We keep getting asked by university labs and small survey outfits for a bare quadcopter frame they can build their own aircraft on, so I want one in the catalogue. Make it the 680 mm size, measured diagonally from motor to motor. Buyers fit their own motors, 18-inch two-blade propellers, electronics and battery. Motors bolt up with M3: pairs 16 and 19 mm apart, four holes on a 25 mm circle or three on a 32 mm circle. A motor with its propeller weighs about 0.2 kg, pulls up to 28 N and hovers at 50 to 62 turns a second. Boards come on 30.5 and 45 mm M3 squares and need cooling air. The battery weighs 1.66 kg, is up to 80 mm thick and 100 mm wide, and has an XT90 plug. On top of that it carries 2 kg of camera or sensors, slung low, in a space at least 150 mm high above the ground.

The bare frame should weigh 880 g and stand under 360 mm tall, to fit lab shelving. It flies outdoors in dry weather, often with students at the sticks, so expect landings with the full weight on one end of the landing gear. Arms will get broken. A lab must be able to change one with hand tools and leave the landing gear on, and the motor has to come back upright within a degree. Keep as much propeller buzz as you can away from the camera.

Figure on 300 a year. It's a middle-priced product: it should feel properly made, but nobody is paying aerospace money. We're a small machining and moulding shop. We can't make tube, and we don't cut carbon-fibre sheet, so anything like that has to come in finished or be designed around.

## Design

**What the frame has to carry**

The target masses give 0.88 kg of frame, about 1.06 kg of motors and electronics, 1.66 kg of battery and 2 kg of payload: 5.6 kg, or 55 N. Four motors at 28 N pull 112 N, so full thrust is 2 g. Battery and payload then press on their support with 3.66 × 9.81 × 2 = 72 N. The third case is the landing: 55 N on one end of the gear.

I put the motors on a plain X. Neighbouring rotor axes are 680/√2 = 481 mm apart, and 18-inch propellers are 457 mm across, so the tips pass with 24 mm between them. In plan they come within 111 mm of the frame's centre. I end the centre plates at 107 mm along the diagonals.

**Arms and the box between them**

Each arm is a bought carbon tube, 20 mm outside with a 1 mm wall, 250 mm long. From the rotor to the end of its root clamp is 221.5 mm, so full thrust bends it with 6.2 N m. On a section of 270 mm³ that is 23 MPa, and the tip rises about 0.55 mm. A 16 mm tube would also survive, at 37 MPa, but it gives twice as much and saves under 5 g an arm.

At the centre, one 4 mm plate would be the simplest hub. Its 38 mm wide corner would see 6.5 N m in plain bending, or 64 MPa. Two 2 mm plates held 35 mm apart weigh the same and take that moment as a push and a pull: 6.5 N m over 37 mm is 176 N, under 3 MPa in each. The space between them houses the boards. As we don't cut carbon sheet, the plates are routed from phenolic laminate. Aluminium sheet would weigh nearly twice as much. The bottom plate has the two board squares and three 25 mm ports for the battery plug.

Sixteen ABS guards close the sides. Their slots leave about 40 percent of the face open to air. At 4,800 a year they pay for a mould.

**An arm that comes off from above**

Long screws through both plates could squeeze the arms directly, but lifting the top plate would then let go of all four. Instead each corner has two milled 6061-T6 halves, split at the arm's axis. The lower one, the cradle, stays on the bottom plate. The upper one, the clamp, is held to it by four M2.5 screws driven from above. To change an arm, the lab frees the guards' upper hooks, takes off the top plate, unplugs the motor's leads, undoes the motor mount and four clamp screws, and lifts the tube out. The legs aren't touched.

Friction alone wouldn't bring the motor back upright, so 2.5 mm dowels enter cross-drilled 2.55 mm holes at both ends of the tube. Each fit can turn 0.025 mm at a radius of about 9.5 mm, or 0.15 degrees. Three such fits lie between box and motor: root to tube, tube to strap dowel, and dowel to saddle. That makes 0.45 degrees. The tube stops 0.5 mm short of the floor of its seat in the mount, so the dowel alone sets the motor's distance.

The mount is milled from one piece: a saddle over the tube and a flat fork under the motor, with a strap drawn up from below by two screws. The fork joins the saddle by two necks 4 mm high and about 9 mm wide. I estimate 20 MPa there at full thrust. If someone rests the loaded aircraft on one corner of a fork, it rises to about 100 MPa, and more at the saddle's step.

**Keeping the propellers out of the picture**

Two-blade propellers at 50 to 62 turns a second beat at 100 to 124 Hz. A 0.2 kg motor bolted hard to an arm of 52 N/mm bounces at about 81 Hz, too close to that. So each motor sits on a 2 mm laminate plate, which floats on four silicone dampers. Together they should give 100 N/mm. In series with the arm that makes 34 N/mm and 66 Hz; the give of the root and mount brings my estimate down to 48 Hz. Full thrust lifts the plate 0.3 mm of the 0.5 mm it is allowed.

This has a price: 48 Hz lies close to the rotors' own turning speed, so an unbalanced propeller will shake its motor. Dampers soft enough to get well away from that would let the plate run out of travel under thrust. The instructions must ask for balanced propellers. Blades get nicked, though, so before release the tray also needs soft rubber mounts for the payload, which must keep hold of it if the rubber tears.

Each damper sits on a stainless shoulder screw. The shoulder sets the squeeze, and the 7 mm head is wider than the plate's 5.8 mm hole, so it keeps the motor if the rubber tears. The motor's leads drop through a slot at the plate's outer end, run back under the fork, enter the open end of the arm tube and come out inside the box.

**Standing up, with the load between the legs**

Upright legs under the box would stand only 107 mm apart. With the centre of mass at, say, 200 mm, the aircraft would tip at 15 degrees. I lean the legs out by 20 degrees, which sets the skids 307 mm apart and raises that to 37 degrees. The legs are bought 16 × 1 mm carbon tube, 275 mm long, and the skids are 10 × 1 mm.

The battery tray could hang from its own posts, but the legs already pass its four corners. Split aluminium collars grip them there, and can be slid to level the tray. Its underside is 175 mm above the floor. The battery goes on top and the payload below. The tray is 1.5 mm carbon sheet, bought in cut and drilled. It costs more than phenolic laminate, but that would have to be 3 mm thick to be as stiff, and would weigh 33 g more. I expect the tray to sag less than 2 mm at 72 N.

With 55 N on one skid end, the skid sees 55 × 75 / 58 = 71 MPa where it leaves its foot. The nearer leg takes 55 × 175 / 82 = 117 N, because the skid levers over it, and bends at about 62 MPa below its bracket. The tubes have plenty in hand at 550 MPa. I'm less sure of the bottom plate, where the bracket's inner screw pulls on 2 mm laminate.

The feet are moulded in glass-filled nylon, with a slit that lets a small screw pinch the skid. EPDM bumpers cap the skids and carry the frame on the floor.

**Making and assembling it**

There are only 1,200 a year of each aluminium arm and leg joint, and their shapes differ, so milling suits them better than casting tools. All are black anodised.

The bottom plate comes first, with cradles and leg brackets. Arms and clamps follow, then the top plate and guards. The legs go up into their brackets with the feet on, and the skid slides through both feet before the brackets grip the legs, so it lines them up. The tray is raised between the legs, levelled and clamped. Mounts, straps and motor plates go on last. Threads without a lock nut get threadlocker.

**Check against the brief**

- 680 mm size and 18-inch propellers: met, with 24 mm between tips.
- Motor and board patterns, battery plug: met.
- Height: met, 324 mm over the top screws.
- Room under the payload mount: 175 mm under the bare tray, or about 173 with it sagging. The soft mounts and their sag must fit in the 23 mm to spare, to be checked once they are chosen.
- Battery thickness and width: met. Above a battery 100 mm wide, the lowest things are the leaning leg sockets, 89 mm over the tray. Beside the top edges of one 80 mm thick, they leave 3 mm on each side.
- Mass: missed. My tally is about 963 g, some 9 percent over 880 g, even with the carbon tray. Before release, the milled joints must lose the other 83 g and the weight of the soft mounts. How thin the joints can go has to be worked out, and the change will cost money. The model still has the heavier joints. Thrust still comes to twice the loaded weight.
- 28 N a motor: arms and box have ample margin; the mount's necks are to be tested.
- 2 kg payload with battery: tray sag to be tested at 72 N.
- Arm change with the landing gear on: met.
- Motor upright within a degree: 0.45 degrees from dowel play; the tube drilling jig uses up some of the rest, so to be tested.
- Landing on one end: tubes pass on paper; brackets, plate and feet need a drop test.
- Propeller buzz: missed until the payload has its soft mounts, which the model lacks. Their stiffness, their sag and the way they keep hold of the payload have to be worked out. Then they are to be tested with balanced propellers and with one slightly out of balance.
- Cooling air: vented on all four sides; board temperatures to be tested.
- Cost: not costed. Whether it suits a middle-priced product stays open until the milled joints, the mouldings and the bought carbon are priced for 300 a year, which has to come before release.

design.py (build123d, millimetres) builds the pieces and their assembly, and ends with product, the parts list, where each made piece names the folder of its shop programs. Its other words: bodies: what moves as one, the first standing still; joins: how the copies of a body hold; joints: a tree, each at 0 in the pose drawn; holds_by: the pair that keeps a setting, or hand, or load; order: each copy with the way it comes from, and how far; show: about six seconds of the product at work; carries: the load of its use; yearly: how many are made in a year; spec: the ratings, loads, sizes and flows of such a product; tools: tool points with their payload.

FILE: design.py
"""680 mm X quadcopter frame. It is sold bare: the buyer adds motors, propellers, electronics and battery."""
from math import cos, dist, pi, radians, sin, sqrt, tan

from build123d import *


# Frame
WHEELBASE = 680
ARM_ANGLES = (45, 135, 225, 315)
ARM_Z = 303  # the arms' axes above the floor
SHEET = "phenolic laminate"
ALLOY = "aluminium 6061-T6"

# Screws
M2, M2_CLEAR = 2, 2.2
M25, M25_CLEAR, M25_PITCH, M25_CORE = 2.5, 2.7, 0.45, 2.05
M3, M3_CLEAR, M3_PITCH = 3, 3.2, 0.5
HEAD_ROOM = 5  # round an M2.5 socket head
CLAMP_GAP = 0.4  # between the two sides of every tube clamp
SEAT_PLAY, RING_PLAY, LEAD_IN = 0.05, 0.15, 0.5  # where a stock tube slides into an open saddle or a closed ring

# Tubes: stock sizes of roll-wrapped carbon-epoxy (70 GPa, 550 MPa), which come cut and cross-drilled from the tube maker.
# Full thrust bends an arm 0.55 mm at 23 MPa. A skid's end bears 425 N, nearly eight times the loaded aircraft's weight.
TUBE_WALL = 1
CARBON_DENSITY = 1.5e-3  # grams a cubic millimetre
ARM_D, LEG_D, SKID_D = 20, 16, 10
ARM_L, LEG_L, SKID_L = 250, 275, 284  # their ends lie inside the joints, but for the arms' inner ends, which stand 3.5 mm out of the clamps

# Centre plates
PLATE, PLATE_T = 170, 2
CORNER_R = 107  # from the centre to the plates' cut corners
EAR_FROM = 53  # where an ear leaves a plate's side
SLIT_W = 2
SLITS = ((0, 36.5, 62.5), (17.5, 11, 63), (29.5, 28, 60), (42, 24, 47.5))  # y, from x, to x
WINDOW, WINDOW_R = ((7, 29), (20, 41), (15, 47)), 4
TIE_HOLES = ((0, 77), (77, 0), (25, 69), (0, 59), (11, 59), (60, 11))
MAST_HOLE = (0, 65)
PORT_D, PORT_PITCH = 25, 40  # three cable ports in the bottom plate, which pass an XT90 battery plug
STACK_SQUARES = (30.5, 45)  # M3 patterns of flight controllers and power boards

# Guards
GUARD_PITCH, GUARDS_A_SIDE = 26, 4
GUARD_W, GUARD_T = 25, 2  # thickness
VENT_W, VENT_L, VENT_PITCH, VENTS = 3.2, 31.5, 5.8, 4
CATCH_AT, CATCH_L, CATCH_W, CATCH_R = 77.5, 10, 3, 1.1  # the plates' slots that the guards hook into
HOOK_W, HOOK_L, HOOK_Z, HOOK_T, HOOK_DRAFT = 8.4, 10.5, 15.7, 1, 0.1
HOOK_TIP = 0.5  # the tips lie 1 mm inside the plates, and lead the guard in
BARB_H, BARB_LAND, BARB_PLAY = 0.7, 0.5, 0.25
STEP_L, STEP_RAMP, HOOK_PRESS = 0.7, 0.6, 0.2  # a step behind each barb presses on the plate, so that the guard can't buzz
LIP_Y, LIP_W, LIP_L, LIP_T, LIP_DRAFT = 7.2, 2.6, 7, 1.3, 0.6  # two lips and the lower hook clasp the bottom plate
LEDGE_L, LEDGE_PLAY, LEDGE_TAPER = 2, 0.3, 6  # a ledge over each lip holds the guard at its height, so that the upper barb can't sink out of its slot

# Corner clamps and the cradles under them: x runs out along the arm from the plates' cut corner
CLAMP_H = 17.5  # each half, from the arm's axis
NOSE_L, NOSE_W, NOSE_D = 11.5, 38, 21.6
CHEEK = (-1.4, 20, 6)  # x, y and radius of the blend between flank and nose
CLAMP_BACK, CLAMP_W, CLAMP_R = -43, 31, 3.5
PLATE_SCREWS = ((-5.5, 17.5), (-39, 12))
TAP_DEPTH, DRILL_DEPTH = 6.5, 8
WAIST_BACK, BAY_END, HATCH_W, POCKET_R = -36.5, -2.5, 19, 3.5
CLAMP_RAIL_H, CLAMP_WAIST, CLAMP_BAY_W = 7, -10, 30  # rails between the two seats take the screws' heads, and keep the plate face flat when these are tight
CRADLE_RAIL_H, CRADLE_WAIST, CRADLE_BAY_W = 6, -16.5, 23  # the cradle's rails are tapped, and its ears also take a leg bracket's toe
BRIDGE_H, BRIDGE_W = 13, 17  # over the tube
CLAMP_SCREWS, CLAMP_SCREW_Y = (-32, -7.5), 12.5  # all four go in from above, so an arm is changed with the landing gear on
PIN_D, PIN_PRESS, PIN_HOLE = 2.5, 0.02, 2.55  # dowels at both ends of an arm keep the motor's seat level within half a degree
PIN_L, PIN_X = 6, -39.5

# Motor mounts: x runs out along the arm from the rotor's axis, z from the tube's axis
TUBE_END = -29
TUBE_END_PLAY = 0.5  # the arm ends short of its seat's floor, so that the dowel alone places the mount
SADDLE_BACK, SADDLE_FRONT, SADDLE_BEVEL = -53, -25.5, 2.3
SADDLE_W, EAVES_Z, RIDGE_Z = 23, 5, 10.5
PAD_W, PAD_Z, PAD_FRONT = 10, 12, -29
FORK_Z0, FORK_Z1 = -1, 3
# The fork is a closed frame on necks 9 mm wide. Full thrust gives them 20 MPa, and the loaded aircraft's 55 N on one corner about 100.
FORK_OUTSIDE = ((-27, 11.5, 2.2), (-27, 21, 4.5), (-17, 21, 6), (9, 28.5, 8), (23.5, 28.5, 4.5), (23.5, 13, 1), (19, 8.5, 2.2))  # x, y, corner radius
FORK_INSIDE = ((16, 9.5, 2.2), (20.5, 14, 2.2), (14, 24.5, 2.5), (10, 24.5, 6), (-13, 15.5, 6), (-20, 7, 6))  # clear of the motor's screws
DAMPERS = ((-22.5, 16.5), (19, 24))
STRAP_X, STRAP_Y, STRAP_W, STRAP_BELLY, STRAP_Z = -44.5, 13, 14, 7, -11
EAR_R, EAR_Z, EAR_BLEND = 2.5, 2, 5
# The mount's dowel is pressed in from the strap's seat with a setting punch, which holds its tip's height over the seat within 0.05.
# It is never pressed flush: a long or short pin stands proud of the boss or sunk in it, and can't bottom in the saddle.
MOUNT_PIN_L, MOUNT_PIN_TOP, MOUNT_PIN_ROOM, BOSS_D = 24, 10.8, 0.4, 7  # stands in the strap, and passes the tube into the saddle's roof

# Motor plates and dampers
MOTOR_PLATE_T = 2
MOTOR_PLATE = ((-25, 12, 1.2), (-27, 13.5, 1.2), (-27, 21, 4.5), (-17, 21, 6), (9, 28.5, 8), (23.5, 28.5, 4.5), (23.5, 21, 3), (20.5, 17, 3), (20.5, 13, 3), (27.5, 8, 3))
SHAFT_RELIEF = 10
MOTOR_PAIRS, MOTOR_CIRCLE_4, MOTOR_CIRCLE_3 = (19, 16), 25, 32  # M3 bolt patterns of outrunner motors
LEAD_SLOT_W, LEAD_SLOT_L = 3.5, 16
LEAD_SLOTS = ((17, 0, 90), (23, 0, 90), (-5.5, 20.5, 16), (-5.5, -20.5, -16))  # x, y, angle
# The dampers are hollow barrels of 40 Shore A, about 100 N/mm for four, with walls that don't fold under full thrust.
# They and the arm keep the motor's bounce well under the blades' passing at hover.
DAMPER_D, DAMPER_END_D, DAMPER_H = 8, 7, 2.5  # one barrel under the plate and one over it, as fitted
DAMPER_NECK, DAMPER_HOLLOW, DAMPER_MOUTH, DAMPER_PLAY = 5.8, 5.2, 4.6, 0.1
DAMPER_SQUEEZE = 0.6  # of each barrel; more than the float, so that none lifts off
FLOAT = 0.5  # how far a motor plate may give each way; full thrust takes 0.3 of it
STUD_HEAD_D, STUD_HEAD_H, STUD_EDGE = 7, 1.5, 0.3
STUD_D, STUD_THREAD_L, STUD_NECK, STUD_NECK_L = 4, 4.5, 2.3, 1.1  # the thread runs out in the neck, so that the shoulder seats
STUD_KEY, STUD_KEY_DEPTH, STUD_PILOT_DEPTH = 2, 1.6, 2.2

# Landing gear: z runs up along the leg and x outward
LEAN = 20
LEG_X, LEG_Y = 53.5, 41  # where the legs' axes meet the bottom plate
COLLAR_D = 19
LUG_Y, LUG_D, LUG_BACK, LUG_SEAT = 11, 5, 6, 4
BRACKET_L, RING_L, RING_R, ROOT_R = 35, 17, 5.5, 4.5
LEG_CAP_L = 17.5
BRACKET_WAY = 13  # lightens the socket above the tube's stop
TOE_X, TOE_Y, TOE_T, TOE_R, TOE_PAD = 23.5, 14.5, 5, 3.5, 20.5  # along the plate; the toe screws stand 5 mm into their cradles and lock nuts
HEEL_X, HEEL_Z, HEEL_END = -14, -2, -19
TRAY_Z = 175  # the tray's underside
TRAY_CLAMP_L, SHELF_DROP = 11, 1.5  # the shelf lies under the collar's top
TONGUE_END, TONGUE_R = -18, 3
TRAY_SCREW_X, TRAY_SCREW_Y = -13, 6  # from the leg's axis, along the tray

# Battery tray
TRAY_T = 1.5  # as stiff in carbon sheet as 3 mm of phenolic laminate: it sags under 2 mm at 2 g
TRAY = ((46, 52, 4), (52, 57.5, 4), (83, 57.5, 5), (83, 25, 4), (75, 14.5, 4))  # x, y, corner radius
TRAY_HOLES = ((18.5, 44), (23.5, 44), (32.5, 44), (37.5, 44), (4, 37), (15, 37), (11.5, 35), (27.5, 35), (35.5, 35),
              (27.5, 29.5), (23.5, 28), (37.5, 28), (27.5, 22.5), (27.5, 3.5))  # for M2 screws
TRAY_TIE_HOLE = (73, 47)

# Skid tees and bumpers
TEE_D, TEE_H, TEE_BAR_D, TEE_BAR_L, TEE_TAPER_Z = 20, 28, 14, 36, 14
BEAD_D, BEAD_H, BEAD_BLEND = 22, 3, 2
TEE_STOP_Z, TEE_WELL_D, TEE_RIB = 10, 13, 4.4
TEE_PLAY = 0.2  # round both leg and skid
TEE_SOLE = 6.8  # a flat under the cross bar takes the gates
TEE_SLIT, TEE_SLIT_Z = 1.2, 14  # parts the foot into two jaws, which the pinch screw closes on the skid with 100 N
PINCH_Z, CROSS_Z = 7, 21
PINCH_SEAT, CROSS_SEAT, M2_HEAD_ROOM, M2_NUT_ROOM = 7, 9, 4.2, 4.1
BUMPER_D, BUMPER_L, BUMPER_MID = 18, 22, 8
BUMPER_RIB_D, BUMPER_END_D, BUMPER_RIB_L, BUMPER_NECK = 16.5, 15, 4, 13
BUMPER_FLOOR, BUMPER_GRIP, BUMPER_EDGE = 3, 0.5, 0.8

# Worked out
MOTOR_R = WHEELBASE / 2
ARM_START = MOTOR_R + TUBE_END - TUBE_END_PLAY - ARM_L
BOTTOM_Z = ARM_Z - CLAMP_H - PLATE_T
TOP_Z = ARM_Z + CLAMP_H
SEAM = CLAMP_GAP / 2
SIN, COS, TAN = sin(radians(LEAN)), cos(radians(LEAN)), tan(radians(LEAN))
SKID_Z = BUMPER_D / 2
LEG_RUN = (BOTTOM_Z - SKID_Z) / COS  # along the leg, from the bottom plate to the skid's axis
LEG_STOP = LEG_RUN - TEE_STOP_Z - LEG_L
TRAY_RUN = (BOTTOM_Z - TRAY_Z - SHELF_DROP) / COS
BRACKET_LUG_Z = LEG_CAP_L / 2 - BRACKET_L
MOTOR_PLATE_Z = FORK_Z1 + DAMPER_H
STUD_L = MOTOR_PLATE_T + 2 * DAMPER_H
DAMPER_FREE = DAMPER_H + DAMPER_SQUEEZE
STRAP_TOP = FORK_Z0 - CLAMP_GAP
BOSS_Z = MOUNT_PIN_TOP - MOUNT_PIN_L
LEVEL = Plane((0, 0, 0), x_dir=(COS, 0, -SIN), z_dir=(SIN, 0, COS))  # the horizontal, for a piece on a leg
GUARD_PLACES = [(k - (GUARDS_A_SIDE - 1) / 2) * GUARD_PITCH for k in range(GUARDS_A_SIDE)]
UP = (Align.CENTER, Align.CENTER, Align.MIN)
DOWN = (Align.CENTER, Align.CENTER, Align.MAX)


def turned(x, y, angle):
    """A point turned about the z axis."""
    a = radians(angle)
    return x * cos(a) - y * sin(a), x * sin(a) + y * cos(a)


def on_clamp(x, y):
    """A point of the centre plates, as the corner clamp at 45 degrees has it."""
    along, across = turned(x, y, -45)
    return along - CORNER_R, across


def both_sides(points):
    return [(x, side * y) for x, y in points for side in (1, -1)]


def quadrants(points):
    return sorted({(sx * x, sy * y) for x, y in points for sx in (1, -1) for sy in (1, -1)})


def mirrored(corners):
    """Corners on +y, followed by their mirror images on the way back."""
    return [*corners, *((x, -y, r) for x, y, r in reversed(corners))]


def rounded(corners):
    """A polygon through (x, y, corner radius)."""
    with BuildSketch() as sketch:
        with BuildLine():
            Polyline([(x, y) for x, y, _ in corners], close=True)
        make_face()
        if sketch.faces()[0].normal_at().Z < 0:
            add(-sketch.faces()[0], mode=Mode.REPLACE)
        for x, y, r in corners:
            if r:
                fillet(sketch.vertices().sort_by_distance((x, y, 0))[0], r)
    return sketch.sketch


FLANK = on_clamp(EAR_FROM, PLATE / 2)
EAR = [(*FLANK, 0), CHEEK, (0, NOSE_W / 2, 0)]
TOE_IN_CLAMP = on_clamp(LEG_Y + TOE_Y, LEG_X + TOE_X)
CLAMP_TAPS = both_sides(PLATE_SCREWS)
CRADLE_TAPS = both_sides([*PLATE_SCREWS, TOE_IN_CLAMP])
RAIL_HOLES = both_sides([(x, CLAMP_SCREW_Y) for x in CLAMP_SCREWS])
TOP_HOLES = [turned(CORNER_R + x, y, a) for a in ARM_ANGLES for x, y in CLAMP_TAPS]
BOTTOM_HOLES = [(x, y) for x, y in TOP_HOLES if dist((abs(x), abs(y)), (LEG_X, LEG_Y)) > COLLAR_D / 2]  # none under a leg; a toe screw is each cradle's fourth
BRACKET_HOLES = quadrants([(LEG_X + TOE_X, LEG_Y + TOE_Y), (LEG_X + TOE_X, LEG_Y - TOE_Y), (LEG_X + HEEL_X, LEG_Y)])
TRAY_SCREWS = quadrants([(LEG_X + TRAY_RUN * SIN + TRAY_SCREW_X, LEG_Y + y) for y in (TRAY_SCREW_Y, -TRAY_SCREW_Y)])
MOTOR_HOLES = [*(turned(d / 2, 0, a + 90 * k) for k, d in enumerate(MOTOR_PAIRS) for a in (0, 180)),
               *(turned(MOTOR_CIRCLE_4 / 2, 0, a) for a in (45, 135, 225, 315)),
               *(turned(MOTOR_CIRCLE_3 / 2, 0, a) for a in (60, 180, 300))]


# Plates

def centre_plate_blank(screw_holes):
    """What both centre plates share: the eared outline, the guards' catches, and the screw and tie holes."""
    outline = rounded([(*turned(CORNER_R + x, -y, a), r) for a in ARM_ANGLES for x, y, r in mirrored(EAR)])
    with BuildSketch() as sketch:
        add(outline)
        with PolarLocations(CATCH_AT, 4):
            with Locations([(0, y) for y in GUARD_PLACES]):
                RectangleRounded(CATCH_W, CATCH_L, CATCH_R, mode=Mode.SUBTRACT)
        with Locations(screw_holes + quadrants(TIE_HOLES)):
            Circle(M25_CLEAR / 2, mode=Mode.SUBTRACT)
    return sketch.sketch


def make_top_plate():
    blank = centre_plate_blank(TOP_HOLES)
    window = rounded([*((x, y, WINDOW_R) for x, y in WINDOW), *((-x, y, WINDOW_R) for x, y in reversed(WINDOW))])
    with BuildPart() as plate:
        with BuildSketch():
            add(blank)
            with PolarLocations(0, 2):
                add(window, mode=Mode.SUBTRACT)
            for y, start, end in SLITS:
                with Locations(quadrants([((start + end) / 2, y)])):
                    SlotOverall(end - start, SLIT_W, mode=Mode.SUBTRACT)
            with Locations(MAST_HOLE):
                Circle(M25_CLEAR / 2, mode=Mode.SUBTRACT)
        extrude(amount=PLATE_T)
    return plate.part


def make_bottom_plate():
    blank = centre_plate_blank(BOTTOM_HOLES)
    with BuildPart() as plate:
        with BuildSketch():
            add(blank)
            with GridLocations(PORT_PITCH, 0, 3, 1):
                Circle(PORT_D / 2, mode=Mode.SUBTRACT)
            with Locations(BRACKET_HOLES):
                Circle(M25_CLEAR / 2, mode=Mode.SUBTRACT)
            for side in STACK_SQUARES:
                with GridLocations(side, side, 2, 2):
                    Circle(M3_CLEAR / 2, mode=Mode.SUBTRACT)
        extrude(amount=PLATE_T)
    return plate.part


def make_battery_tray():
    right = mirrored(TRAY)
    outline = rounded([*right, *((-x, -y, r) for x, y, r in right)])
    with BuildPart() as tray:
        with BuildSketch():
            add(outline)
            with Locations(quadrants(TRAY_HOLES)):
                Circle(M2_CLEAR / 2, mode=Mode.SUBTRACT)
            with Locations(TRAY_SCREWS + quadrants([TRAY_TIE_HOLE])):
                Circle(M25_CLEAR / 2, mode=Mode.SUBTRACT)
        extrude(amount=TRAY_T)
    return tray.part


def make_motor_plate():
    outline = rounded(mirrored(MOTOR_PLATE))
    with BuildPart() as plate:
        with BuildSketch():
            add(outline)
            Circle(SHAFT_RELIEF / 2, mode=Mode.SUBTRACT)
            with Locations(MOTOR_HOLES):
                Circle(M3_CLEAR / 2, mode=Mode.SUBTRACT)
            with Locations(both_sides(DAMPERS)):
                Circle(DAMPER_NECK / 2, mode=Mode.SUBTRACT)
            for x, y, angle in LEAD_SLOTS:
                with Locations((x, y)):
                    SlotOverall(LEAD_SLOT_L, LEAD_SLOT_W, rotation=angle, mode=Mode.SUBTRACT)
        extrude(amount=MOTOR_PLATE_T)
    return plate.part


# Carbon tubes

ARM_PINS_AT = (CORNER_R + PIN_X - ARM_START, MOTOR_R + STRAP_X - ARM_START)  # both holes are drilled in one jig
LEG_SCREW_AT = CROSS_Z - TEE_STOP_Z


def make_arm_tube():
    with BuildPart() as tube:
        with BuildSketch(Plane.YZ):
            Circle(ARM_D / 2)
            Circle(ARM_D / 2 - TUBE_WALL, mode=Mode.SUBTRACT)
        extrude(amount=ARM_L)
        with Locations([(x, 0, 0) for x in ARM_PINS_AT]):
            Hole(PIN_HOLE / 2)
    return tube.part


def make_leg_tube():
    with BuildPart() as tube:
        with BuildSketch():
            Circle(LEG_D / 2)
            Circle(LEG_D / 2 - TUBE_WALL, mode=Mode.SUBTRACT)
        extrude(amount=LEG_L)
        with Locations(Plane.XZ.shift_origin((0, 0, LEG_SCREW_AT))):
            Hole(M2_CLEAR / 2)
    return tube.part


def make_skid_tube():
    with BuildPart() as tube:
        with BuildSketch(Plane.XZ):
            Circle(SKID_D / 2)
            Circle(SKID_D / 2 - TUBE_WALL, mode=Mode.SUBTRACT)
        extrude(amount=SKID_L / 2, both=True)
    return tube.part


# Milled joints

def clamp_outline():
    flare = FLANK[0] - (FLANK[1] - CLAMP_W / 2)
    return rounded(mirrored([(CLAMP_BACK, CLAMP_W / 2, CLAMP_R), (flare, CLAMP_W / 2, POCKET_R), *EAR]))


def clamp_bay(waist, width):
    """All that is cut down to the rails."""
    clear = CLAMP_W / 2 + 15
    return rounded(mirrored([(WAIST_BACK, clear, 0), (waist, clear, 0), (waist, width / 2, 1), (BAY_END, width / 2, POCKET_R)]))


def clamp_hatch():
    return rounded(mirrored([(WAIST_BACK, HATCH_W / 2, POCKET_R), (BAY_END, HATCH_W / 2, POCKET_R)]))


def clamp_channel():
    """The lightening cut over the bridge."""
    return rounded(mirrored([(CLAMP_BACK - 5, BRIDGE_W / 2, 0), (WAIST_BACK + 5, BRIDGE_W / 2, 0)]))


def make_nose():
    """Flows from the box's square corner to a circle round the arm."""
    corners = [(1, 1), (-1, 1), (-1, -1), (1, -1)]
    sides = list(zip(corners, corners[1:] + corners[:1]))
    r = NOSE_D / 2 / sqrt(2)
    with BuildPart() as nose:
        with BuildSketch(Plane.YZ):
            with BuildLine():
                for a, b in sides:
                    Line((a[0] * NOSE_W / 2, a[1] * CLAMP_H), (b[0] * NOSE_W / 2, b[1] * CLAMP_H))
            make_face()
        with BuildSketch(Plane.YZ.offset(NOSE_L)):
            with BuildLine():
                for a, b in sides:
                    RadiusArc((a[0] * r, a[1] * r), (b[0] * r, b[1] * r), -NOSE_D / 2)
            make_face()
        loft(ruled=True)
        split(bisect_by=Plane.XY.offset(SEAM))
    return nose.part


def corner_half(rail, bay, taps, rail_hole):
    """Half of a corner block, with its seam down and its plate face up."""
    outline, hatch, channel, nose = clamp_outline(), clamp_hatch(), clamp_channel(), make_nose()
    with BuildPart() as half:
        with BuildSketch(Plane.XY.offset(SEAM)):
            add(outline)
        extrude(amount=CLAMP_H - SEAM)
        add(nose)
        for shape, floor in ((channel, BRIDGE_H), (bay, rail), (hatch, 0)):
            with BuildSketch(Plane.XY.offset(floor)):
                add(shape)
            extrude(amount=CLAMP_H, mode=Mode.SUBTRACT)
        with Locations(Plane.YZ):
            Hole(ARM_D / 2)
        with Locations([(x, y, CLAMP_H) for x, y in taps]):
            Cylinder(M25 / 2, TAP_DEPTH, align=DOWN, mode=Mode.SUBTRACT)
            Cylinder(M25_CORE / 2, DRILL_DEPTH, align=DOWN, mode=Mode.SUBTRACT)
        with Locations(RAIL_HOLES):
            Hole(rail_hole / 2)
        with Locations((PIN_X, 0, 0)):
            Hole((PIN_D - PIN_PRESS) / 2)
    return half.part


def make_corner_clamp():
    """The upper half: the clamp screws pass through its rails."""
    return corner_half(CLAMP_RAIL_H, clamp_bay(CLAMP_WAIST, CLAMP_BAY_W), CLAMP_TAPS, M25_CLEAR)


def make_corner_cradle():
    """The lower half, which stays on the bottom plate: the clamp screws thread into its rails."""
    half = corner_half(CRADLE_RAIL_H, clamp_bay(CRADLE_WAIST, CRADLE_BAY_W), CRADLE_TAPS, M25)
    with BuildPart() as cradle:
        add(half)
        with Locations([(x, y, CRADLE_RAIL_H) for x, y in RAIL_HOLES]):  # so that the front threads too are no longer than the rail is high
            Cylinder(HEAD_ROOM / 2, CLAMP_H, align=UP, mode=Mode.SUBTRACT)
    return cradle.part


def mount_body():
    """The saddle and the fork, seen from above."""
    return rounded(mirrored([(SADDLE_BACK, SADDLE_W / 2, 0), *FORK_OUTSIDE]))


def mount_window():
    return rounded(mirrored(FORK_INSIDE))


def mount_outline():
    """The body with the two ears for the strap's screws."""
    body = mount_body()
    with BuildSketch() as sketch:
        add(body)
        with Locations(both_sides([(STRAP_X, STRAP_Y)])):
            Circle(EAR_R + 0.1)
        fillet([v for v in sketch.vertices() if abs(v.X - STRAP_X) < EAR_R and abs(abs(v.Y) - SADDLE_W / 2) < 1e-6], EAR_BLEND)
    return sketch.sketch


def make_motor_mount():
    outline, body, window, side = mount_outline(), mount_body(), mount_window(), SADDLE_W / 2
    ridge = side - (RIDGE_Z - EAVES_Z)
    with BuildPart() as mount:
        for shape, top in ((outline, EAR_Z), (body, FORK_Z1)):
            with BuildSketch(Plane.XY.offset(FORK_Z0)):
                add(shape)
            extrude(amount=top - FORK_Z0)
        with BuildSketch(Plane.XY.offset(FORK_Z0)):
            add(window)
        extrude(amount=FORK_Z1 - FORK_Z0, mode=Mode.SUBTRACT)
        with BuildSketch(Plane.YZ.offset(SADDLE_BACK)):
            Polygon((side, FORK_Z0), (side, EAVES_Z), (ridge, RIDGE_Z), (-ridge, RIDGE_Z), (-side, EAVES_Z), (-side, FORK_Z0), align=None)
        extrude(amount=SADDLE_FRONT - SADDLE_BACK)
        with BuildSketch(Plane.XZ):
            Polygon((SADDLE_FRONT, RIDGE_Z - SADDLE_BEVEL), (SADDLE_FRONT, RIDGE_Z), (SADDLE_FRONT - SADDLE_BEVEL, RIDGE_Z), align=None)
        extrude(amount=side, both=True, mode=Mode.SUBTRACT)
        with Locations((SADDLE_BACK, 0, RIDGE_Z)):
            Box(PAD_FRONT - SADDLE_BACK, PAD_W, PAD_Z - RIDGE_Z, align=(Align.MIN, Align.CENTER, Align.MIN))
        with Locations(Plane.YZ.offset(SADDLE_BACK).reverse()):
            CounterSinkHole((ARM_D + SEAT_PLAY) / 2, (ARM_D + SEAT_PLAY) / 2 + LEAD_IN, TUBE_END - SADDLE_BACK, 90)
        with Locations([(x, y, EAR_Z) for x, y in both_sides([(STRAP_X, STRAP_Y)])]):
            Cylinder(HEAD_ROOM / 2, PAD_Z, align=UP, mode=Mode.SUBTRACT)
            Hole(M25_CLEAR / 2)
        with Locations([(x, y, 0) for x, y in both_sides(DAMPERS)]):
            Hole(M3 / 2)
        with Locations((STRAP_X, 0, 0)):
            Cylinder(PIN_HOLE / 2, MOUNT_PIN_TOP + MOUNT_PIN_ROOM, align=UP, mode=Mode.SUBTRACT)
    return mount.part


def strap_plan():
    """Widest under the tube, and narrowing from there to a round post on each side."""
    with BuildSketch() as sketch:
        with BuildLine():
            for side in (1, -1):
                post, belly = side * STRAP_Y, side * STRAP_W / 2
                ThreePointArc((-EAR_R, post), (0, post + side * EAR_R), (EAR_R, post))
                Line((belly, STRAP_BELLY), (belly, -STRAP_BELLY))
                for way in (1, -1):
                    TangentArc((way * EAR_R, post), (way * STRAP_W / 2, side * STRAP_BELLY), tangent=(0, -side))
        make_face()
    return sketch.sketch


def make_mount_strap():
    plan = strap_plan()
    with BuildPart() as strap:
        with BuildSketch(Plane.XY.offset(STRAP_Z)):
            add(plan)
        extrude(amount=STRAP_TOP - STRAP_Z, dir=(0, 0, 1))
        with Locations((0, 0, BOSS_Z)):
            Cylinder(BOSS_D / 2, STRAP_Z - BOSS_Z, align=UP)
        with Locations(Plane.YZ):
            Hole(ARM_D / 2)
        with Locations((0, STRAP_Y, 0), (0, -STRAP_Y, 0)):
            Hole(M25 / 2)
        Hole((PIN_D - PIN_PRESS) / 2)
    return strap.part


def bracket_ring():
    """The closed top of the socket, seen along the leg."""
    r = COLLAR_D / 2
    return rounded(mirrored([(-r, r, 0), (r, r, RING_R)]))


def toe_corners():
    """One toe, from the ring's side round the screw to the crotch."""
    x, r = TOE_X * COS - TOE_T / 2 * SIN + TOE_R, COLLAR_D / 2
    return [(r - 3, r, ROOT_R), (x - 2 * TOE_R, TOE_Y + TOE_R, TOE_R), (x, TOE_Y + TOE_R, TOE_R), (x, TOE_Y - TOE_R, TOE_R - 0.5),
            (x - 2 * TOE_R, TOE_Y - TOE_R, ROOT_R), (r, r - RING_R + 1, ROOT_R)]


def bracket_toes():
    r = COLLAR_D / 2
    return rounded(mirrored([(-r, r, 0), *toe_corners()]))


def bracket_foot():
    """The socket with its toes and its heel."""
    r = COLLAR_D / 2
    return rounded(mirrored([(HEEL_END, TOE_R, TOE_R - 0.5), (-r, TOE_R, ROOT_R), (-r, r, 0), *toe_corners()]))


GUSSET_Z = -TOE_PAD * SIN - TOE_T * COS


def make_leg_bracket():
    ring, toes, foot = bracket_ring(), bracket_toes(), bracket_foot()
    with BuildPart() as bracket:
        for shape, z in ((toes, -RING_L), (foot, HEEL_Z)):
            with BuildSketch(Plane.XY.offset(z)):
                add(shape)
            extrude(amount=COLLAR_D - z)
        with BuildSketch(Plane.XZ):  # gussets under the toes, and level pads for their screws
            valley = TOE_PAD * COS - TOE_T * SIN
            Polygon((-COLLAR_D, GUSSET_Z), (-COLLAR_D, -BRACKET_L), (valley + TOE_X * COS, -BRACKET_L), (valley + TOE_X * COS, GUSSET_Z - TOE_X * SIN),
                    (valley, GUSSET_Z), align=None)
        extrude(amount=2 * TOE_Y, both=True, mode=Mode.SUBTRACT)
        with BuildSketch(Plane.XY.offset(-RING_L)):
            add(ring)
        extrude(amount=RING_L)
        split(bisect_by=LEVEL, keep=Keep.BOTTOM)
        with BuildSketch(Plane.XY.offset(-BRACKET_L)):  # the half-round cradle, with a lug on each side for the cap's screws
            Circle(COLLAR_D / 2)
            split(bisect_by=Plane.YZ.offset(-SEAM), keep=Keep.BOTTOM)
        extrude(amount=BRACKET_L - RING_L)
        with BuildSketch(Plane.YZ.offset(-SEAM)):
            with Locations((0, BRACKET_LUG_Z)):
                SlotCenterToCenter(2 * LUG_Y, LUG_D)
        extrude(amount=SEAM - LUG_BACK)
        with Locations(Plane.XY.offset(-BRACKET_L).reverse()):
            CounterSinkHole((LEG_D + RING_PLAY) / 2, (LEG_D + RING_PLAY) / 2 + LEAD_IN, BRACKET_L - LEG_STOP, 90)
        Hole(BRACKET_WAY / 2)
        with Locations(Plane.YZ):
            with Locations((LUG_Y, BRACKET_LUG_Z), (-LUG_Y, BRACKET_LUG_Z)):
                Hole(M25 / 2)
        with Locations(LEVEL):
            with Locations(both_sides([(TOE_X, TOE_Y)])):
                Hole(M25_CLEAR / 2)
            with Locations((HEEL_X, 0)):
                Hole(M25 / 2)
    return bracket.part


def collar_cap(length):
    """The outer half of a leg collar, with a lug on each side."""
    with BuildPart() as cap:
        Cylinder(COLLAR_D / 2, length)
        with BuildSketch(Plane.YZ):
            SlotCenterToCenter(2 * LUG_Y, LUG_D)
        extrude(amount=LUG_SEAT)
        split(bisect_by=Plane.YZ.offset(SEAM))
        Hole(LEG_D / 2)
        with Locations(Plane.YZ):
            with Locations((LUG_Y, 0), (-LUG_Y, 0)):
                Hole(M25_CLEAR / 2)
    return cap.part


def make_leg_cap():
    return collar_cap(LEG_CAP_L)


def make_tray_cap():
    return collar_cap(TRAY_CLAMP_L)


TRAY_LUG_Z = -TRAY_CLAMP_L / 2
TONGUE_Z = TRAY_LUG_Z + LUG_D / 2


def tongue_outline():
    return rounded(mirrored([(TONGUE_END, COLLAR_D / 2, TONGUE_R), (-SEAM, COLLAR_D / 2, 0)]))


def make_tray_clamp():
    tongue = tongue_outline()
    with BuildPart() as clamp:
        Cylinder(COLLAR_D / 2, TRAY_CLAMP_L, align=DOWN)
        with BuildSketch(Plane.XY.offset(TONGUE_Z)):
            add(tongue)
        extrude(amount=COLLAR_D)
        with BuildSketch(Plane.YZ):
            with Locations((0, TRAY_LUG_Z)):
                SlotCenterToCenter(2 * LUG_Y, LUG_D)
        extrude(amount=-LUG_BACK)
        split(bisect_by=Plane.YZ.offset(-SEAM), keep=Keep.BOTTOM)
        split(bisect_by=LEVEL.offset(-SHELF_DROP), keep=Keep.BOTTOM)
        Hole(LEG_D / 2)
        with Locations(Plane.YZ):
            with Locations((LUG_Y, TRAY_LUG_Z), (-LUG_Y, TRAY_LUG_Z)):
                Hole(M25 / 2)
        with Locations(LEVEL):
            with Locations(both_sides([(TRAY_SCREW_X, TRAY_SCREW_Y)])):
                Hole(M25 / 2)
    return clamp.part


# Mouldings

def make_guard():
    """A vented panel that covers the plates' edges and snaps into their slots; a blade in the slots frees it. Its back lies on x = 0, and its hooks are drawn free."""
    edge, slot = CLAMP_H + PLATE_T, CATCH_AT + CATCH_W / 2 - PLATE / 2
    catch, step, back = slot - BARB_PLAY, CLAMP_H + HOOK_PRESS, HOOK_Z + HOOK_T
    with BuildPart() as guard:
        with BuildSketch(Plane.XZ):
            Polygon((0, -edge - LIP_T), (GUARD_T, -edge), (GUARD_T, edge), (0, edge), align=None)
        extrude(amount=GUARD_W / 2, both=True)
        with BuildSketch(Plane.YZ):
            with GridLocations(VENT_PITCH, 0, VENTS, 1):
                SlotOverall(VENT_L, VENT_W, rotation=90)
        extrude(amount=GUARD_T, mode=Mode.SUBTRACT)
        with BuildSketch(Plane.XZ):
            Polygon((0, back), (catch + STEP_L + STEP_RAMP, back), (catch + STEP_L, step), (catch, step), (catch, step + BARB_H), (catch - BARB_LAND, step + BARB_H),
                    (-HOOK_L, HOOK_Z + HOOK_DRAFT + HOOK_TIP), (-HOOK_L, HOOK_Z + HOOK_DRAFT), (0, HOOK_Z), align=None)
            mirror(about=Plane.XZ)
        extrude(amount=HOOK_W / 2, both=True)
        with BuildSketch(Plane.YZ):
            with Locations([(y, -edge - LIP_T / 2) for y in (LIP_Y, -LIP_Y)]):
                Rectangle(LIP_W, LIP_T)
        extrude(amount=LIP_L, dir=(-1, 0, 0), taper=LIP_DRAFT)
        tips = guard.edges().filter_by_position(Axis.X, -LIP_L - 0.01, -LIP_L + 0.01).filter_by(Axis.Y)
        chamfer(tips.group_by(Axis.Z)[-1], LEAD_IN)
        with BuildSketch(Plane.YZ):
            with Locations([(y, LEDGE_PLAY - CLAMP_H + LIP_T / 2) for y in (LIP_Y, -LIP_Y)]):
                Rectangle(LIP_W, LIP_T)
        extrude(amount=LEDGE_L, dir=(-1, 0, 0), taper=LEDGE_TAPER)
    return guard.part


def make_skid_tee():
    r, bar, socket, bore = TEE_D / 2, TEE_BAR_D / 2, (LEG_D + TEE_PLAY) / 2, (SKID_D + TEE_PLAY) / 2
    with BuildPart() as tee:
        with BuildSketch(Plane.XZ):
            Polygon((0, -bar), (r, -bar), (r, TEE_H - BEAD_H - BEAD_BLEND), (BEAD_D / 2, TEE_H - BEAD_H), (BEAD_D / 2, TEE_H - LEAD_IN),
                    (BEAD_D / 2 - LEAD_IN, TEE_H), (0, TEE_H), align=None)
        revolve(axis=Axis.Z)
        with BuildSketch(Plane.XZ):  # flanks that taper down to the cross bar
            slope = (r - bar) / TEE_TAPER_Z
            Polygon((bar, 0), (bar + slope * 2 * TEE_H, 2 * TEE_H), (-bar - slope * 2 * TEE_H, 2 * TEE_H), (-bar, 0), align=None)
        extrude(amount=TEE_D, both=True, mode=Mode.INTERSECT)
        with BuildSketch(Plane.XZ):
            Circle(bar)
        extrude(amount=TEE_BAR_L / 2, both=True)
        split(bisect_by=Plane.XY.offset(-TEE_SOLE))
        with Locations((0, 0, TEE_H)):
            CounterSinkHole(socket, socket + LEAD_IN, TEE_H - TEE_STOP_Z, 90)
        with BuildSketch():  # two wells core out the foot, beside the pinch screw's rib
            Circle(TEE_WELL_D / 2)
            Rectangle(SKID_D - 1, TEE_D, mode=Mode.INTERSECT)
            Rectangle(TEE_D, TEE_RIB, mode=Mode.SUBTRACT)
        extrude(amount=TEE_STOP_Z, mode=Mode.SUBTRACT)
        for end in (Plane.XZ, Plane.XZ.reverse()):
            with Locations(end.offset(TEE_BAR_L / 2)):
                CounterSinkHole(bore, bore + LEAD_IN, TEE_BAR_L, 90)
        with BuildSketch(Plane.XZ):
            Rectangle(TEE_SLIT, 2 * TEE_SLIT_Z)
            with Locations((0, CROSS_Z)):
                Circle(M2_CLEAR / 2)
        extrude(amount=TEE_BAR_L, both=True, mode=Mode.SUBTRACT)
        with Locations(Plane.YZ.shift_origin((0, 0, PINCH_Z))):
            Hole(M2_CLEAR / 2)
        for plane, z, seat in ((Plane.YZ, PINCH_Z, PINCH_SEAT), (Plane.XZ.reverse(), CROSS_Z, CROSS_SEAT)):
            face = plane.shift_origin((0, 0, z))
            with BuildSketch(face.offset(seat)):
                Circle(M2_HEAD_ROOM / 2)
            extrude(amount=r, mode=Mode.SUBTRACT)
            with BuildSketch(face.offset(-seat)):
                RegularPolygon(M2_NUT_ROOM / 2, 6, major_radius=False)
            extrude(amount=-r, mode=Mode.SUBTRACT)
    return tee.part


def make_bumper():
    """A three-ribbed cap; the skid's end lies on z = 0 and the skid runs to -z."""
    bore, top, low = (SKID_D - BUMPER_GRIP) / 2, BUMPER_FLOOR, BUMPER_FLOOR - BUMPER_L
    mid, neck, rib, end, e = (top + low) / 2, BUMPER_NECK / 2, BUMPER_RIB_D / 2, BUMPER_END_D / 2, BUMPER_EDGE
    section = rounded([(0, 0, 0), (bore, 0, 0), (bore, low + e, 0), (bore + e, low, 0), (end, low, e), (rib, low + BUMPER_RIB_L, e),
                       (neck, low + BUMPER_RIB_L, 0), (neck, mid - BUMPER_MID / 2, 0), (BUMPER_D / 2, mid - BUMPER_MID / 2, 2 * e),
                       (BUMPER_D / 2, mid + BUMPER_MID / 2, 2 * e), (neck, mid + BUMPER_MID / 2, 0), (neck, top - BUMPER_RIB_L, 0),
                       (rib, top - BUMPER_RIB_L, e), (end, top, 2 * e), (0, top, 0)])
    with BuildPart() as bumper:
        with BuildSketch(Plane.XZ):
            add(section)
        revolve(axis=Axis.Z)
    return bumper.part


def make_damper():
    """Two hollow barrels on a neck, drawn free; the motor plate's underside lies on z = 0."""
    bore, neck, end, mouth = (STUD_D + DAMPER_PLAY) / 2, DAMPER_NECK / 2, DAMPER_END_D / 2, DAMPER_MOUTH / 2
    with BuildPart() as damper:
        with BuildSketch(Plane.XZ):
            with BuildLine():
                for root, way in ((0, -1), (MOTOR_PLATE_T, 1)):
                    middle, tip = root + way * DAMPER_FREE / 2, root + way * DAMPER_FREE
                    Line((neck, root), (end, root))
                    ThreePointArc((end, root), (DAMPER_D / 2, middle), (end, tip))
                    Line((end, tip), (mouth, tip))
                    ThreePointArc((mouth, tip), (DAMPER_HOLLOW / 2, middle), (bore, root))
                for r in (bore, neck):
                    Line((r, 0), (r, MOTOR_PLATE_T))
            make_face()
        revolve(axis=Axis.Z)
    return damper.part


# Turned

def make_damper_screw():
    """A low-head shoulder screw; its shoulder seats on z = 0."""
    head, top, e = STUD_HEAD_D / 2, STUD_L + STUD_HEAD_H, STUD_EDGE
    with BuildPart() as screw:
        with BuildSketch(Plane.XZ):
            Polygon((0, -STUD_THREAD_L), (M3 / 2 - e, -STUD_THREAD_L), (M3 / 2, e - STUD_THREAD_L), (M3 / 2, -STUD_NECK_L),
                    (STUD_NECK / 2, -STUD_NECK_L), (STUD_NECK / 2, 0), (STUD_D / 2, 0), (STUD_D / 2, STUD_L), (head, STUD_L),
                    (head, top - e), (head - e, top), (0, top), align=None)
        revolve(axis=Axis.Z)
        with Locations((0, 0, top)):
            Cylinder(STUD_KEY / 2 - 0.025, STUD_PILOT_DEPTH, align=DOWN, mode=Mode.SUBTRACT)
        with BuildSketch(Plane.XY.offset(top)):
            RegularPolygon(STUD_KEY / 2, 6, major_radius=False)
        extrude(amount=-STUD_KEY_DEPTH, mode=Mode.SUBTRACT)
    return screw.part


# Standard parts

def make_socket_screw(d, length):
    """ISO 4762"""
    head, key = {M2: (3.8, 1.5), M25: (4.5, 2)}[d]
    with BuildPart() as screw:
        Cylinder(head / 2, d, align=UP)
        Cylinder(d / 2, length, align=DOWN)
        chamfer(screw.edges().group_by(Axis.Z)[-1], 0.1 * d)
        chamfer(screw.edges().group_by(Axis.Z)[0], 0.12 * d)
        with BuildSketch(Plane.XY.offset(d)):
            RegularPolygon(key / 2, 6, major_radius=False)
        extrude(amount=-0.55 * d, mode=Mode.SUBTRACT)
    return screw.part


def make_button_screw(length):
    """ISO 7380, M2.5"""
    with BuildPart() as screw:
        with BuildSketch(Plane.XZ):
            with BuildLine():
                Polyline((1.1, 1.4), (0, 1.4), (0, -length), (0.95, -length), (M25 / 2, 0.3 - length), (M25 / 2, 0), (2.35, 0), (2.35, 0.2))
                RadiusArc((2.35, 0.2), (1.1, 1.4), -2.6)
            make_face()
        revolve(axis=Axis.Z)
        with BuildSketch(Plane.XY.offset(1.4)):
            RegularPolygon(0.75, 6, major_radius=False)
        extrude(amount=-0.9, mode=Mode.SUBTRACT)
    return screw.part


def make_nut():
    """ISO 4032, M2"""
    with BuildPart() as nut:
        with BuildSketch():
            RegularPolygon(2, 6, major_radius=False)
            Circle(M2 / 2, mode=Mode.SUBTRACT)
        extrude(amount=1.6)
    return nut.part


def make_lock_nut():
    """ISO 10511, M2.5"""
    with BuildPart() as nut:
        with BuildSketch():
            RegularPolygon(2.5, 6, major_radius=False)
        extrude(amount=2)
        with Locations((0, 0, 2)):
            Cone(2.35, 2, 0.75, align=UP)
        Hole(M25 / 2)
    return nut.part


def make_pin(length):
    """ISO 2338"""
    with BuildPart() as pin:
        Cylinder(PIN_D / 2, length, align=UP)
        chamfer(pin.edges().filter_by(GeomType.CIRCLE), PIN_D / 10)
    return pin.part

# Places
OVER = Rot(180, 0, 0)
OUTWARD = Rot(0, 0, 90) * Rot(90, 0, 0)  # z to +x, x to +y
ARMS = [Rot(0, 0, a) * Pos(0, 0, ARM_Z) for a in ARM_ANGLES]
CLAMPS = [arm * Pos(CORNER_R, 0, 0) for arm in ARMS]
CRADLES = [clamp * OVER for clamp in CLAMPS]
MOUNTS = [arm * Pos(MOTOR_R, 0, 0) for arm in ARMS]
DAMPER_SEATS = [mount * Pos(x, y, 0) for mount in MOUNTS for x, y in both_sides(DAMPERS)]
SIDES = [Rot(0, 0, a) * Pos(LEG_X, 0, BOTTOM_Z) * Rot(0, -LEAN, 0) for a in (0, 180)]  # right, left
LEGS = [side * Pos(0, y, 0) for side in SIDES for y in (-LEG_Y, LEG_Y)]
TEES = [leg * Pos(0, 0, -LEG_RUN) for leg in LEGS]
TRAY_CLAMPS = [leg * Pos(0, 0, -TRAY_RUN) for leg in LEGS]
LEG_CAPS = [leg * Pos(0, 0, BRACKET_LUG_Z) for leg in LEGS]
TRAY_CAPS = [clamp * Pos(0, 0, TRAY_LUG_Z) for clamp in TRAY_CLAMPS]
FEET = [leg * LEVEL.location for leg in LEGS]
PINCHES = [tee * Pos(0, 0, PINCH_Z) * OUTWARD for tee in TEES]
CROSSES = [tee * Pos(0, 0, CROSS_Z) * Rot(-90, 0, 0) for tee in TEES]
SKIDS = [side * Pos(0, 0, -LEG_RUN) for side in SIDES]

if __name__ == "__main__":
    bottom_plate, top_plate, battery_tray, motor_plate = make_bottom_plate(), make_top_plate(), make_battery_tray(), make_motor_plate()
    arm_tube, leg_tube, skid_tube = make_arm_tube(), make_leg_tube(), make_skid_tube()
    corner_clamp, corner_cradle, motor_mount, mount_strap = make_corner_clamp(), make_corner_cradle(), make_motor_mount(), make_mount_strap()
    leg_bracket, leg_cap, tray_clamp, tray_cap = make_leg_bracket(), make_leg_cap(), make_tray_clamp(), make_tray_cap()
    guard, skid_tee, bumper, damper, damper_screw = make_guard(), make_skid_tee(), make_bumper(), make_damper(), make_damper_screw()
    socket_6, socket_10, socket_12 = (make_socket_screw(M25, length) for length in (6, 10, 12))
    arm_pin, mount_pin = make_pin(PIN_L), make_pin(MOUNT_PIN_L)
    pinch_screw, cross_screw = make_socket_screw(M2, 16), make_socket_screw(M2, 20)
    button_6, button_8, nut, lock_nut = make_button_screw(6), make_button_screw(8), make_nut(), make_lock_nut()
    assembly = Compound(children=[
        Pos(0, 0, BOTTOM_Z) * bottom_plate,  # Bottom plate-1
        Pos(0, 0, TOP_Z) * top_plate,  # Top plate-1
        *[clamp * corner_clamp for clamp in CLAMPS],  # Corner clamp
        *[cradle * corner_cradle for cradle in CRADLES],  # Corner cradle
        *[half * Pos(PIN_X, 0, BRIDGE_H - PIN_L) * arm_pin for half in CLAMPS + CRADLES],  # Arm pin
        *[clamp * Pos(x, y, CLAMP_RAIL_H) * socket_12 for clamp in CLAMPS for x, y in RAIL_HOLES],  # Clamp screw
        *[Pos(x, y, z) * turn * button_6 for holes, z, turn in ((TOP_HOLES, TOP_Z + PLATE_T, Rot(0, 0, 0)), (BOTTOM_HOLES, BOTTOM_Z, OVER)) for x, y in holes],  # Plate screw
        *[Rot(0, 0, a) * Pos(PLATE / 2, y, ARM_Z) * guard for a in (0, 90, 180, 270) for y in GUARD_PLACES],  # Guard
        *[arm * Pos(ARM_START, 0, 0) * arm_tube for arm in ARMS],  # Arm tube
        *[mount * motor_mount for mount in MOUNTS],  # Motor mount
        *[mount * Pos(STRAP_X, 0, 0) * mount_strap for mount in MOUNTS],  # Mount strap
        *[mount * Pos(STRAP_X, 0, BOSS_Z) * mount_pin for mount in MOUNTS],  # Mount pin
        *[mount * Pos(STRAP_X, y, EAR_Z) * socket_10 for mount in MOUNTS for y in (STRAP_Y, -STRAP_Y)],  # Strap screw
        *[mount * Pos(0, 0, MOTOR_PLATE_Z) * motor_plate for mount in MOUNTS],  # Motor plate
        *[seat * Pos(0, 0, MOTOR_PLATE_Z) * damper for seat in DAMPER_SEATS],  # Damper
        *[seat * Pos(0, 0, FORK_Z1) * damper_screw for seat in DAMPER_SEATS],  # Damper screw
        *[leg * leg_bracket for leg in LEGS],  # Leg bracket
        *[foot * Pos(TOE_X, y, -TOE_T) * OVER * socket_12 for foot in FEET for y in (-TOE_Y, TOE_Y)],  # Toe screw
        *[foot * Pos(TOE_X, y, PLATE_T) * lock_nut for foot, y in zip(FEET, (TOE_Y, -TOE_Y) * 2)],  # Toe nut
        *[foot * Pos(HEEL_X, 0, PLATE_T) * button_8 for foot in FEET],  # Heel screw
        *[tee * Pos(0, 0, TEE_STOP_Z) * leg_tube for tee in TEES],  # Leg tube
        *[cap * leg_cap for cap in LEG_CAPS],  # Leg cap
        *[clamp * tray_clamp for clamp in TRAY_CLAMPS],  # Tray clamp
        *[cap * tray_cap for cap in TRAY_CAPS],  # Tray cap
        *[cap * Pos(LUG_SEAT, y, 0) * OUTWARD * socket_10 for cap in LEG_CAPS + TRAY_CAPS for y in (-LUG_Y, LUG_Y)],  # Cap screw
        Pos(0, 0, TRAY_Z) * battery_tray,  # Battery tray-1
        *[Pos(x, y, TRAY_Z + TRAY_T) * socket_6 for x, y in TRAY_SCREWS],  # Tray screw
        *[tee * skid_tee for tee in TEES],  # Skid tee
        *[place * Pos(0, 0, PINCH_SEAT) * pinch_screw for place in PINCHES],  # Pinch screw
        *[place * Pos(0, 0, CROSS_SEAT) * cross_screw for place in CROSSES],  # Cross screw
        *[place * OVER * Pos(0, 0, seat) * nut for places, seat in ((PINCHES, PINCH_SEAT), (CROSSES, CROSS_SEAT)) for place in places],  # Tee nut
        *[skid * skid_tube for skid in SKIDS],  # Skid tube
        *[skid * Rot(a, 0, 0) * Pos(0, 0, SKID_L / 2) * bumper for skid in SKIDS for a in (90, -90)],  # Bumper
    ])


def made(folder, material, finish, **more):
    return {"folder": folder, "material": material, "finish": finish, **more}


def carbon_tube(d, length, holes=""):
    grams = pi * (d - TUBE_WALL) * TUBE_WALL * length * CARBON_DENSITY
    return {"bought": f"3K carbon fibre tube {d} x {d - 2 * TUBE_WALL} x {length}{holes}", "material": "carbon fibre", "finish": LAMINATE, "grams": round(grams, 1)}


def tapped(d, pitch, *spans):
    return [{"male": False, "d": d, "pitch": pitch, "from": list(a), "to": list(b)} for a, b in spans]


def copies(name, first, last=None):
    return [f"{name}-{k}" for k in range(first, (last or first) + 1)]


def way(place, direction):
    """A direction of a placed piece, in the frame."""
    return [round(v, 4) for v in (Rot(*place.orientation) * Pos(*direction)).position]


def put(names, direction, travel):
    return {"put": names, "from": list(direction), "travel": travel}


ABOVE, BELOW = (0, 0, 1), (0, 0, -1)
LAMINATE, ANODISED, BLACK_STEEL = "#343536 plastic", "black anodised", "blackened steel"


def pinned(piece, k, pin, side, travel):
    """A piece with its dowel pressed in, as a group of the piece's name."""
    return {"group": f"{piece} {k} with pin", "steps": [{"put": copies(piece, k)}, put([pin], side, travel)]}


def cradle_steps(k):
    return [pinned("Corner cradle", k, f"Arm pin-{k + 4}", BELOW, 15), put([f"@Corner cradle {k} with pin"], ABOVE, 25),
            put(copies("Plate screw", 3 * k + 14, 3 * k + 16), BELOW, 15)]


def arm_steps(k):
    """The arm is laid on its cradle's pin and clamped, all from above."""
    return [put(copies("Arm tube", k), ABOVE, 25), pinned("Corner clamp", k, f"Arm pin-{k}", ABOVE, 15),
            put([f"@Corner clamp {k} with pin"], ABOVE, 25), put(copies("Clamp screw", 4 * k - 3, 4 * k), ABOVE, 30)]


def gear_steps(k):
    """One side of the landing gear. The brackets space the legs, and the skid lines up their tees before anything is tightened."""
    side, a, b = SIDES[k - 1], 2 * k - 1, 2 * k
    out, inward, aft, fore, up, down = (way(side, d) for d in ((1, 0, 0), (-1, 0, 0), (0, 1, 0), (0, -1, 0), ABOVE, BELOW))
    legs = [step for n in (a, b) for step in (
        {"group": f"leg {n}", "steps": [{"put": copies("Skid tee", n)}, put(copies("Leg tube", n), up, 30),
                                        put(copies("Tee nut", n + 4), fore, 6), put(copies("Cross screw", n), aft, 25)]},
        put([f"@leg {n}"], down, 45))]
    return [*legs, put(copies("Skid tube", k), fore, SKID_L),
            put(copies("Leg cap", a, b), out, 15), put(copies("Cap screw", 4 * k - 3, 4 * k), out, 15),
            put(copies("Tee nut", a, b), inward, 6), put(copies("Pinch screw", a, b), out, 25),
            put(copies("Bumper", a), fore, 30), put(copies("Bumper", b), aft, 30)]


def mount_steps(k):
    return [put(copies("Motor mount", k), way(ARMS[k - 1], (1, 0, 0)), 35),
            pinned("Mount strap", k, f"Mount pin-{k}", ABOVE, 30), put([f"@Mount strap {k} with pin"], BELOW, 30),
            put(copies("Strap screw", 2 * k - 1, 2 * k), ABOVE, 20),
            {"group": f"motor plate {k}", "steps": [{"put": copies("Motor plate", k)}, put(copies("Damper", 4 * k - 3, 4 * k), ABOVE, 10)]},
            put([f"@motor plate {k}"], ABOVE, 15), put(copies("Damper screw", 4 * k - 3, 4 * k), ABOVE, 20)]


FOUR = (1, 2, 3, 4)

# Electrics: the kit has none. The buyer's motor leads drop through the motor plates' slots, run inside the arm tubes into the box,
# and the battery's lead rises through a port of the bottom plate.
product = {
    "name": "680 mm carbon quadcopter frame",
    "yearly": 300,
    "pieces": {
        "Bottom plate": made("bottom_plate", SHEET, LAMINATE),
        "Top plate": made("top_plate", SHEET, LAMINATE),
        "Battery tray": {"bought": f"3K carbon fibre sheet {TRAY_T}, cut and drilled to drawing", "material": "carbon fibre", "finish": LAMINATE, "grams": 38.4},
        "Motor plate": made("motor_plate", SHEET, LAMINATE),
        "Corner clamp": made("corner_clamp", ALLOY, ANODISED),
        "Corner cradle": made("corner_cradle", ALLOY, ANODISED),
        "Motor mount": made("motor_mount", ALLOY, ANODISED, threads=tapped(M3, M3_PITCH, *(((x, y, FORK_Z1), (x, y, FORK_Z0)) for x, y in both_sides(DAMPERS)))),
        "Mount strap": made("mount_strap", ALLOY, ANODISED),
        "Leg bracket": made("leg_bracket", ALLOY, ANODISED),
        "Leg cap": made("leg_cap", ALLOY, ANODISED),
        "Tray clamp": made("tray_clamp", ALLOY, ANODISED),
        "Tray cap": made("tray_cap", ALLOY, ANODISED),
        "Guard": made("guard", "ABS", "black plastic"),
        "Skid tee": made("skid_tee", "PA6-GF30", "black plastic"),
        "Bumper": made("bumper", "rubber EPDM", "black rubber"),
        "Damper": made("damper", "silicone", "black rubber"),
        "Damper screw": made("damper_screw", "stainless steel 303", "stainless steel",
                             threads=[{"male": True, "d": M3, "pitch": M3_PITCH, "from": [0, 0, -STUD_NECK_L], "to": [0, 0, -STUD_THREAD_L]}]),
        "Arm tube": carbon_tube(ARM_D, ARM_L, ", cross-drilled"),
        "Leg tube": carbon_tube(LEG_D, LEG_L, ", cross-drilled"),
        "Skid tube": carbon_tube(SKID_D, SKID_L),
        # Tightening: M2.5 to 0.25 N m, M2 to 0.1 N m, damper screws to 0.35 N m.
        "Arm pin": {"bought": "ISO2338 2.5x6"},
        "Mount pin": {"bought": "ISO2338 2.5x24"},
        "Clamp screw": {"bought": "ISO4762 M2.5x12", "finish": BLACK_STEEL},
        "Strap screw": {"bought": "ISO4762 M2.5x10", "finish": BLACK_STEEL},
        "Cap screw": {"bought": "ISO4762 M2.5x10", "finish": BLACK_STEEL},
        "Toe screw": {"bought": "ISO4762 M2.5x12", "finish": BLACK_STEEL},
        "Tray screw": {"bought": "ISO4762 M2.5x6", "finish": BLACK_STEEL},
        "Plate screw": {"bought": "ISO7380 M2.5x6", "finish": BLACK_STEEL},
        "Heel screw": {"bought": "ISO7380 M2.5x8", "finish": BLACK_STEEL},
        "Toe nut": {"bought": "ISO10511 M2.5"},
        "Pinch screw": {"bought": "ISO4762 M2x16", "finish": BLACK_STEEL},
        "Cross screw": {"bought": "ISO4762 M2x20", "finish": BLACK_STEEL},
        "Tee nut": {"bought": "ISO4032 M2", "finish": BLACK_STEEL},
    },
    "bodies": {"frame": ["Bottom plate-1"], **{f"motor seat {k}": [f"Motor plate-{k}"] for k in FOUR}},  # a damper's ends stay with the fork and its screw
    "joints": [{"name": f"float {k}", "type": "slide", "on": "frame", "moves": f"motor seat {k}", "at": list((mount * Pos(0, 0, MOTOR_PLATE_Z)).position),
                "axis": [0, 0, 1], "range": [-FLOAT, FLOAT], "holds_by": [f"Damper-{4 * k}", f"Motor plate-{k}"]} for k, mount in zip(FOUR, MOUNTS)],
    "joins": [
        *([f"Arm pin-{k + first}", f"{piece}-{k}", "press"] for piece, first in (("Corner clamp", 0), ("Corner cradle", 4)) for k in FOUR),
        *([f"Mount pin-{k}", f"Mount strap-{k}", "press"] for k in FOUR),
        *([f"{piece}-{k}", f"Arm tube-{k}", "clamp"] for piece in ("Corner clamp", "Corner cradle", "Motor mount", "Mount strap") for k in FOUR),
        *([f"{piece}-{k}", f"Leg tube-{k}", "clamp"] for piece in ("Leg bracket", "Leg cap", "Tray clamp", "Tray cap") for k in FOUR),
        *([f"Skid tee-{k}", f"Skid tube-{(k + 1) // 2}", "clamp"] for k in FOUR),
        *([f"Bumper-{k}", f"Skid tube-{(k + 1) // 2}", "press"] for k in FOUR),
        *([f"Guard-{k}", plate, "snap"] for k in range(1, 17) for plate in ("Top plate-1", "Bottom plate-1")),
        *([f"Damper-{k}", f"Motor plate-{(k + 3) // 4}", "snap"] for k in range(1, 17)),  # buttoned in like a grommet
    ],
    "order": [
        {"put": ["Bottom plate-1"]},
        *(step for k in FOUR for step in cradle_steps(k)),
        put(copies("Leg bracket", 1, 4), BELOW, 20), put(copies("Heel screw", 1, 4), ABOVE, 45),
        put(copies("Toe screw", 1, 8), BELOW, 40), put(copies("Toe nut", 1, 4), ABOVE, 45),
        *(step for k in FOUR for step in arm_steps(k)),
        put(["Top plate-1"], ABOVE, 20), put(copies("Plate screw", 1, 16), ABOVE, 15),
        *(put(copies("Guard", 4 * k - 3, 4 * k), (*turned(1, 0, 90 * (k - 1)), 0), 15) for k in FOUR),
        *gear_steps(1), *gear_steps(2),
        {"group": "tray", "steps": [{"put": ["Battery tray-1"]}, put(copies("Tray clamp", 1, 4), BELOW, 15), put(copies("Tray screw", 1, 8), ABOVE, 15)]},
        put(["@tray"], BELOW, 200),
        *(put(copies(name, first + count * k, first + count * (k + 1) - 1), way(side, (1, 0, 0)), 15)
          for k, side in enumerate(SIDES) for name, first, count in (("Tray cap", 1, 2), ("Cap screw", 9, 4))),
        *(step for k in FOUR for step in mount_steps(k)),
    ],
    "show": [{"move": {f"float {k}": FLOAT * share for k, share in zip(FOUR, shares)}, "seconds": 1}
             for shares in ((1, 1, 1, 1), (1, 0, 0, 1), (1, 1, 0, 0), (1, 0, 1, 0), (-1, -1, -1, -1), (0, 0, 0, 0))],
    "carries": [{"on": ["Battery tray-1"], "newtons": 72}],  # the 1.66 kg battery and 2 kg of payload, at the 2 g of full thrust
    "tools": [{"on": "Battery tray-1", "at": [0, 0, TRAY_Z], "payload_kg": 2}],
    "spec": {"grams": 880, "size": [None, None, 324],
             "mates": [["Motor plate-1", f"PCD {MOTOR_CIRCLE_4}"], ["Motor plate-1", f"PCD {MOTOR_CIRCLE_3}"], *(["Bottom plate-1", f"holes {side}"] for side in STACK_SQUARES)],
             "loads": [{"on": "Motor plate-1", "newtons": 28, "way": list(ABOVE), "at": list((MOUNTS[0] * Pos(0, 0, MOTOR_PLATE_Z)).position)}]},  # a rotor's full thrust, taken as twice that of hovering at 5.6 kg
}
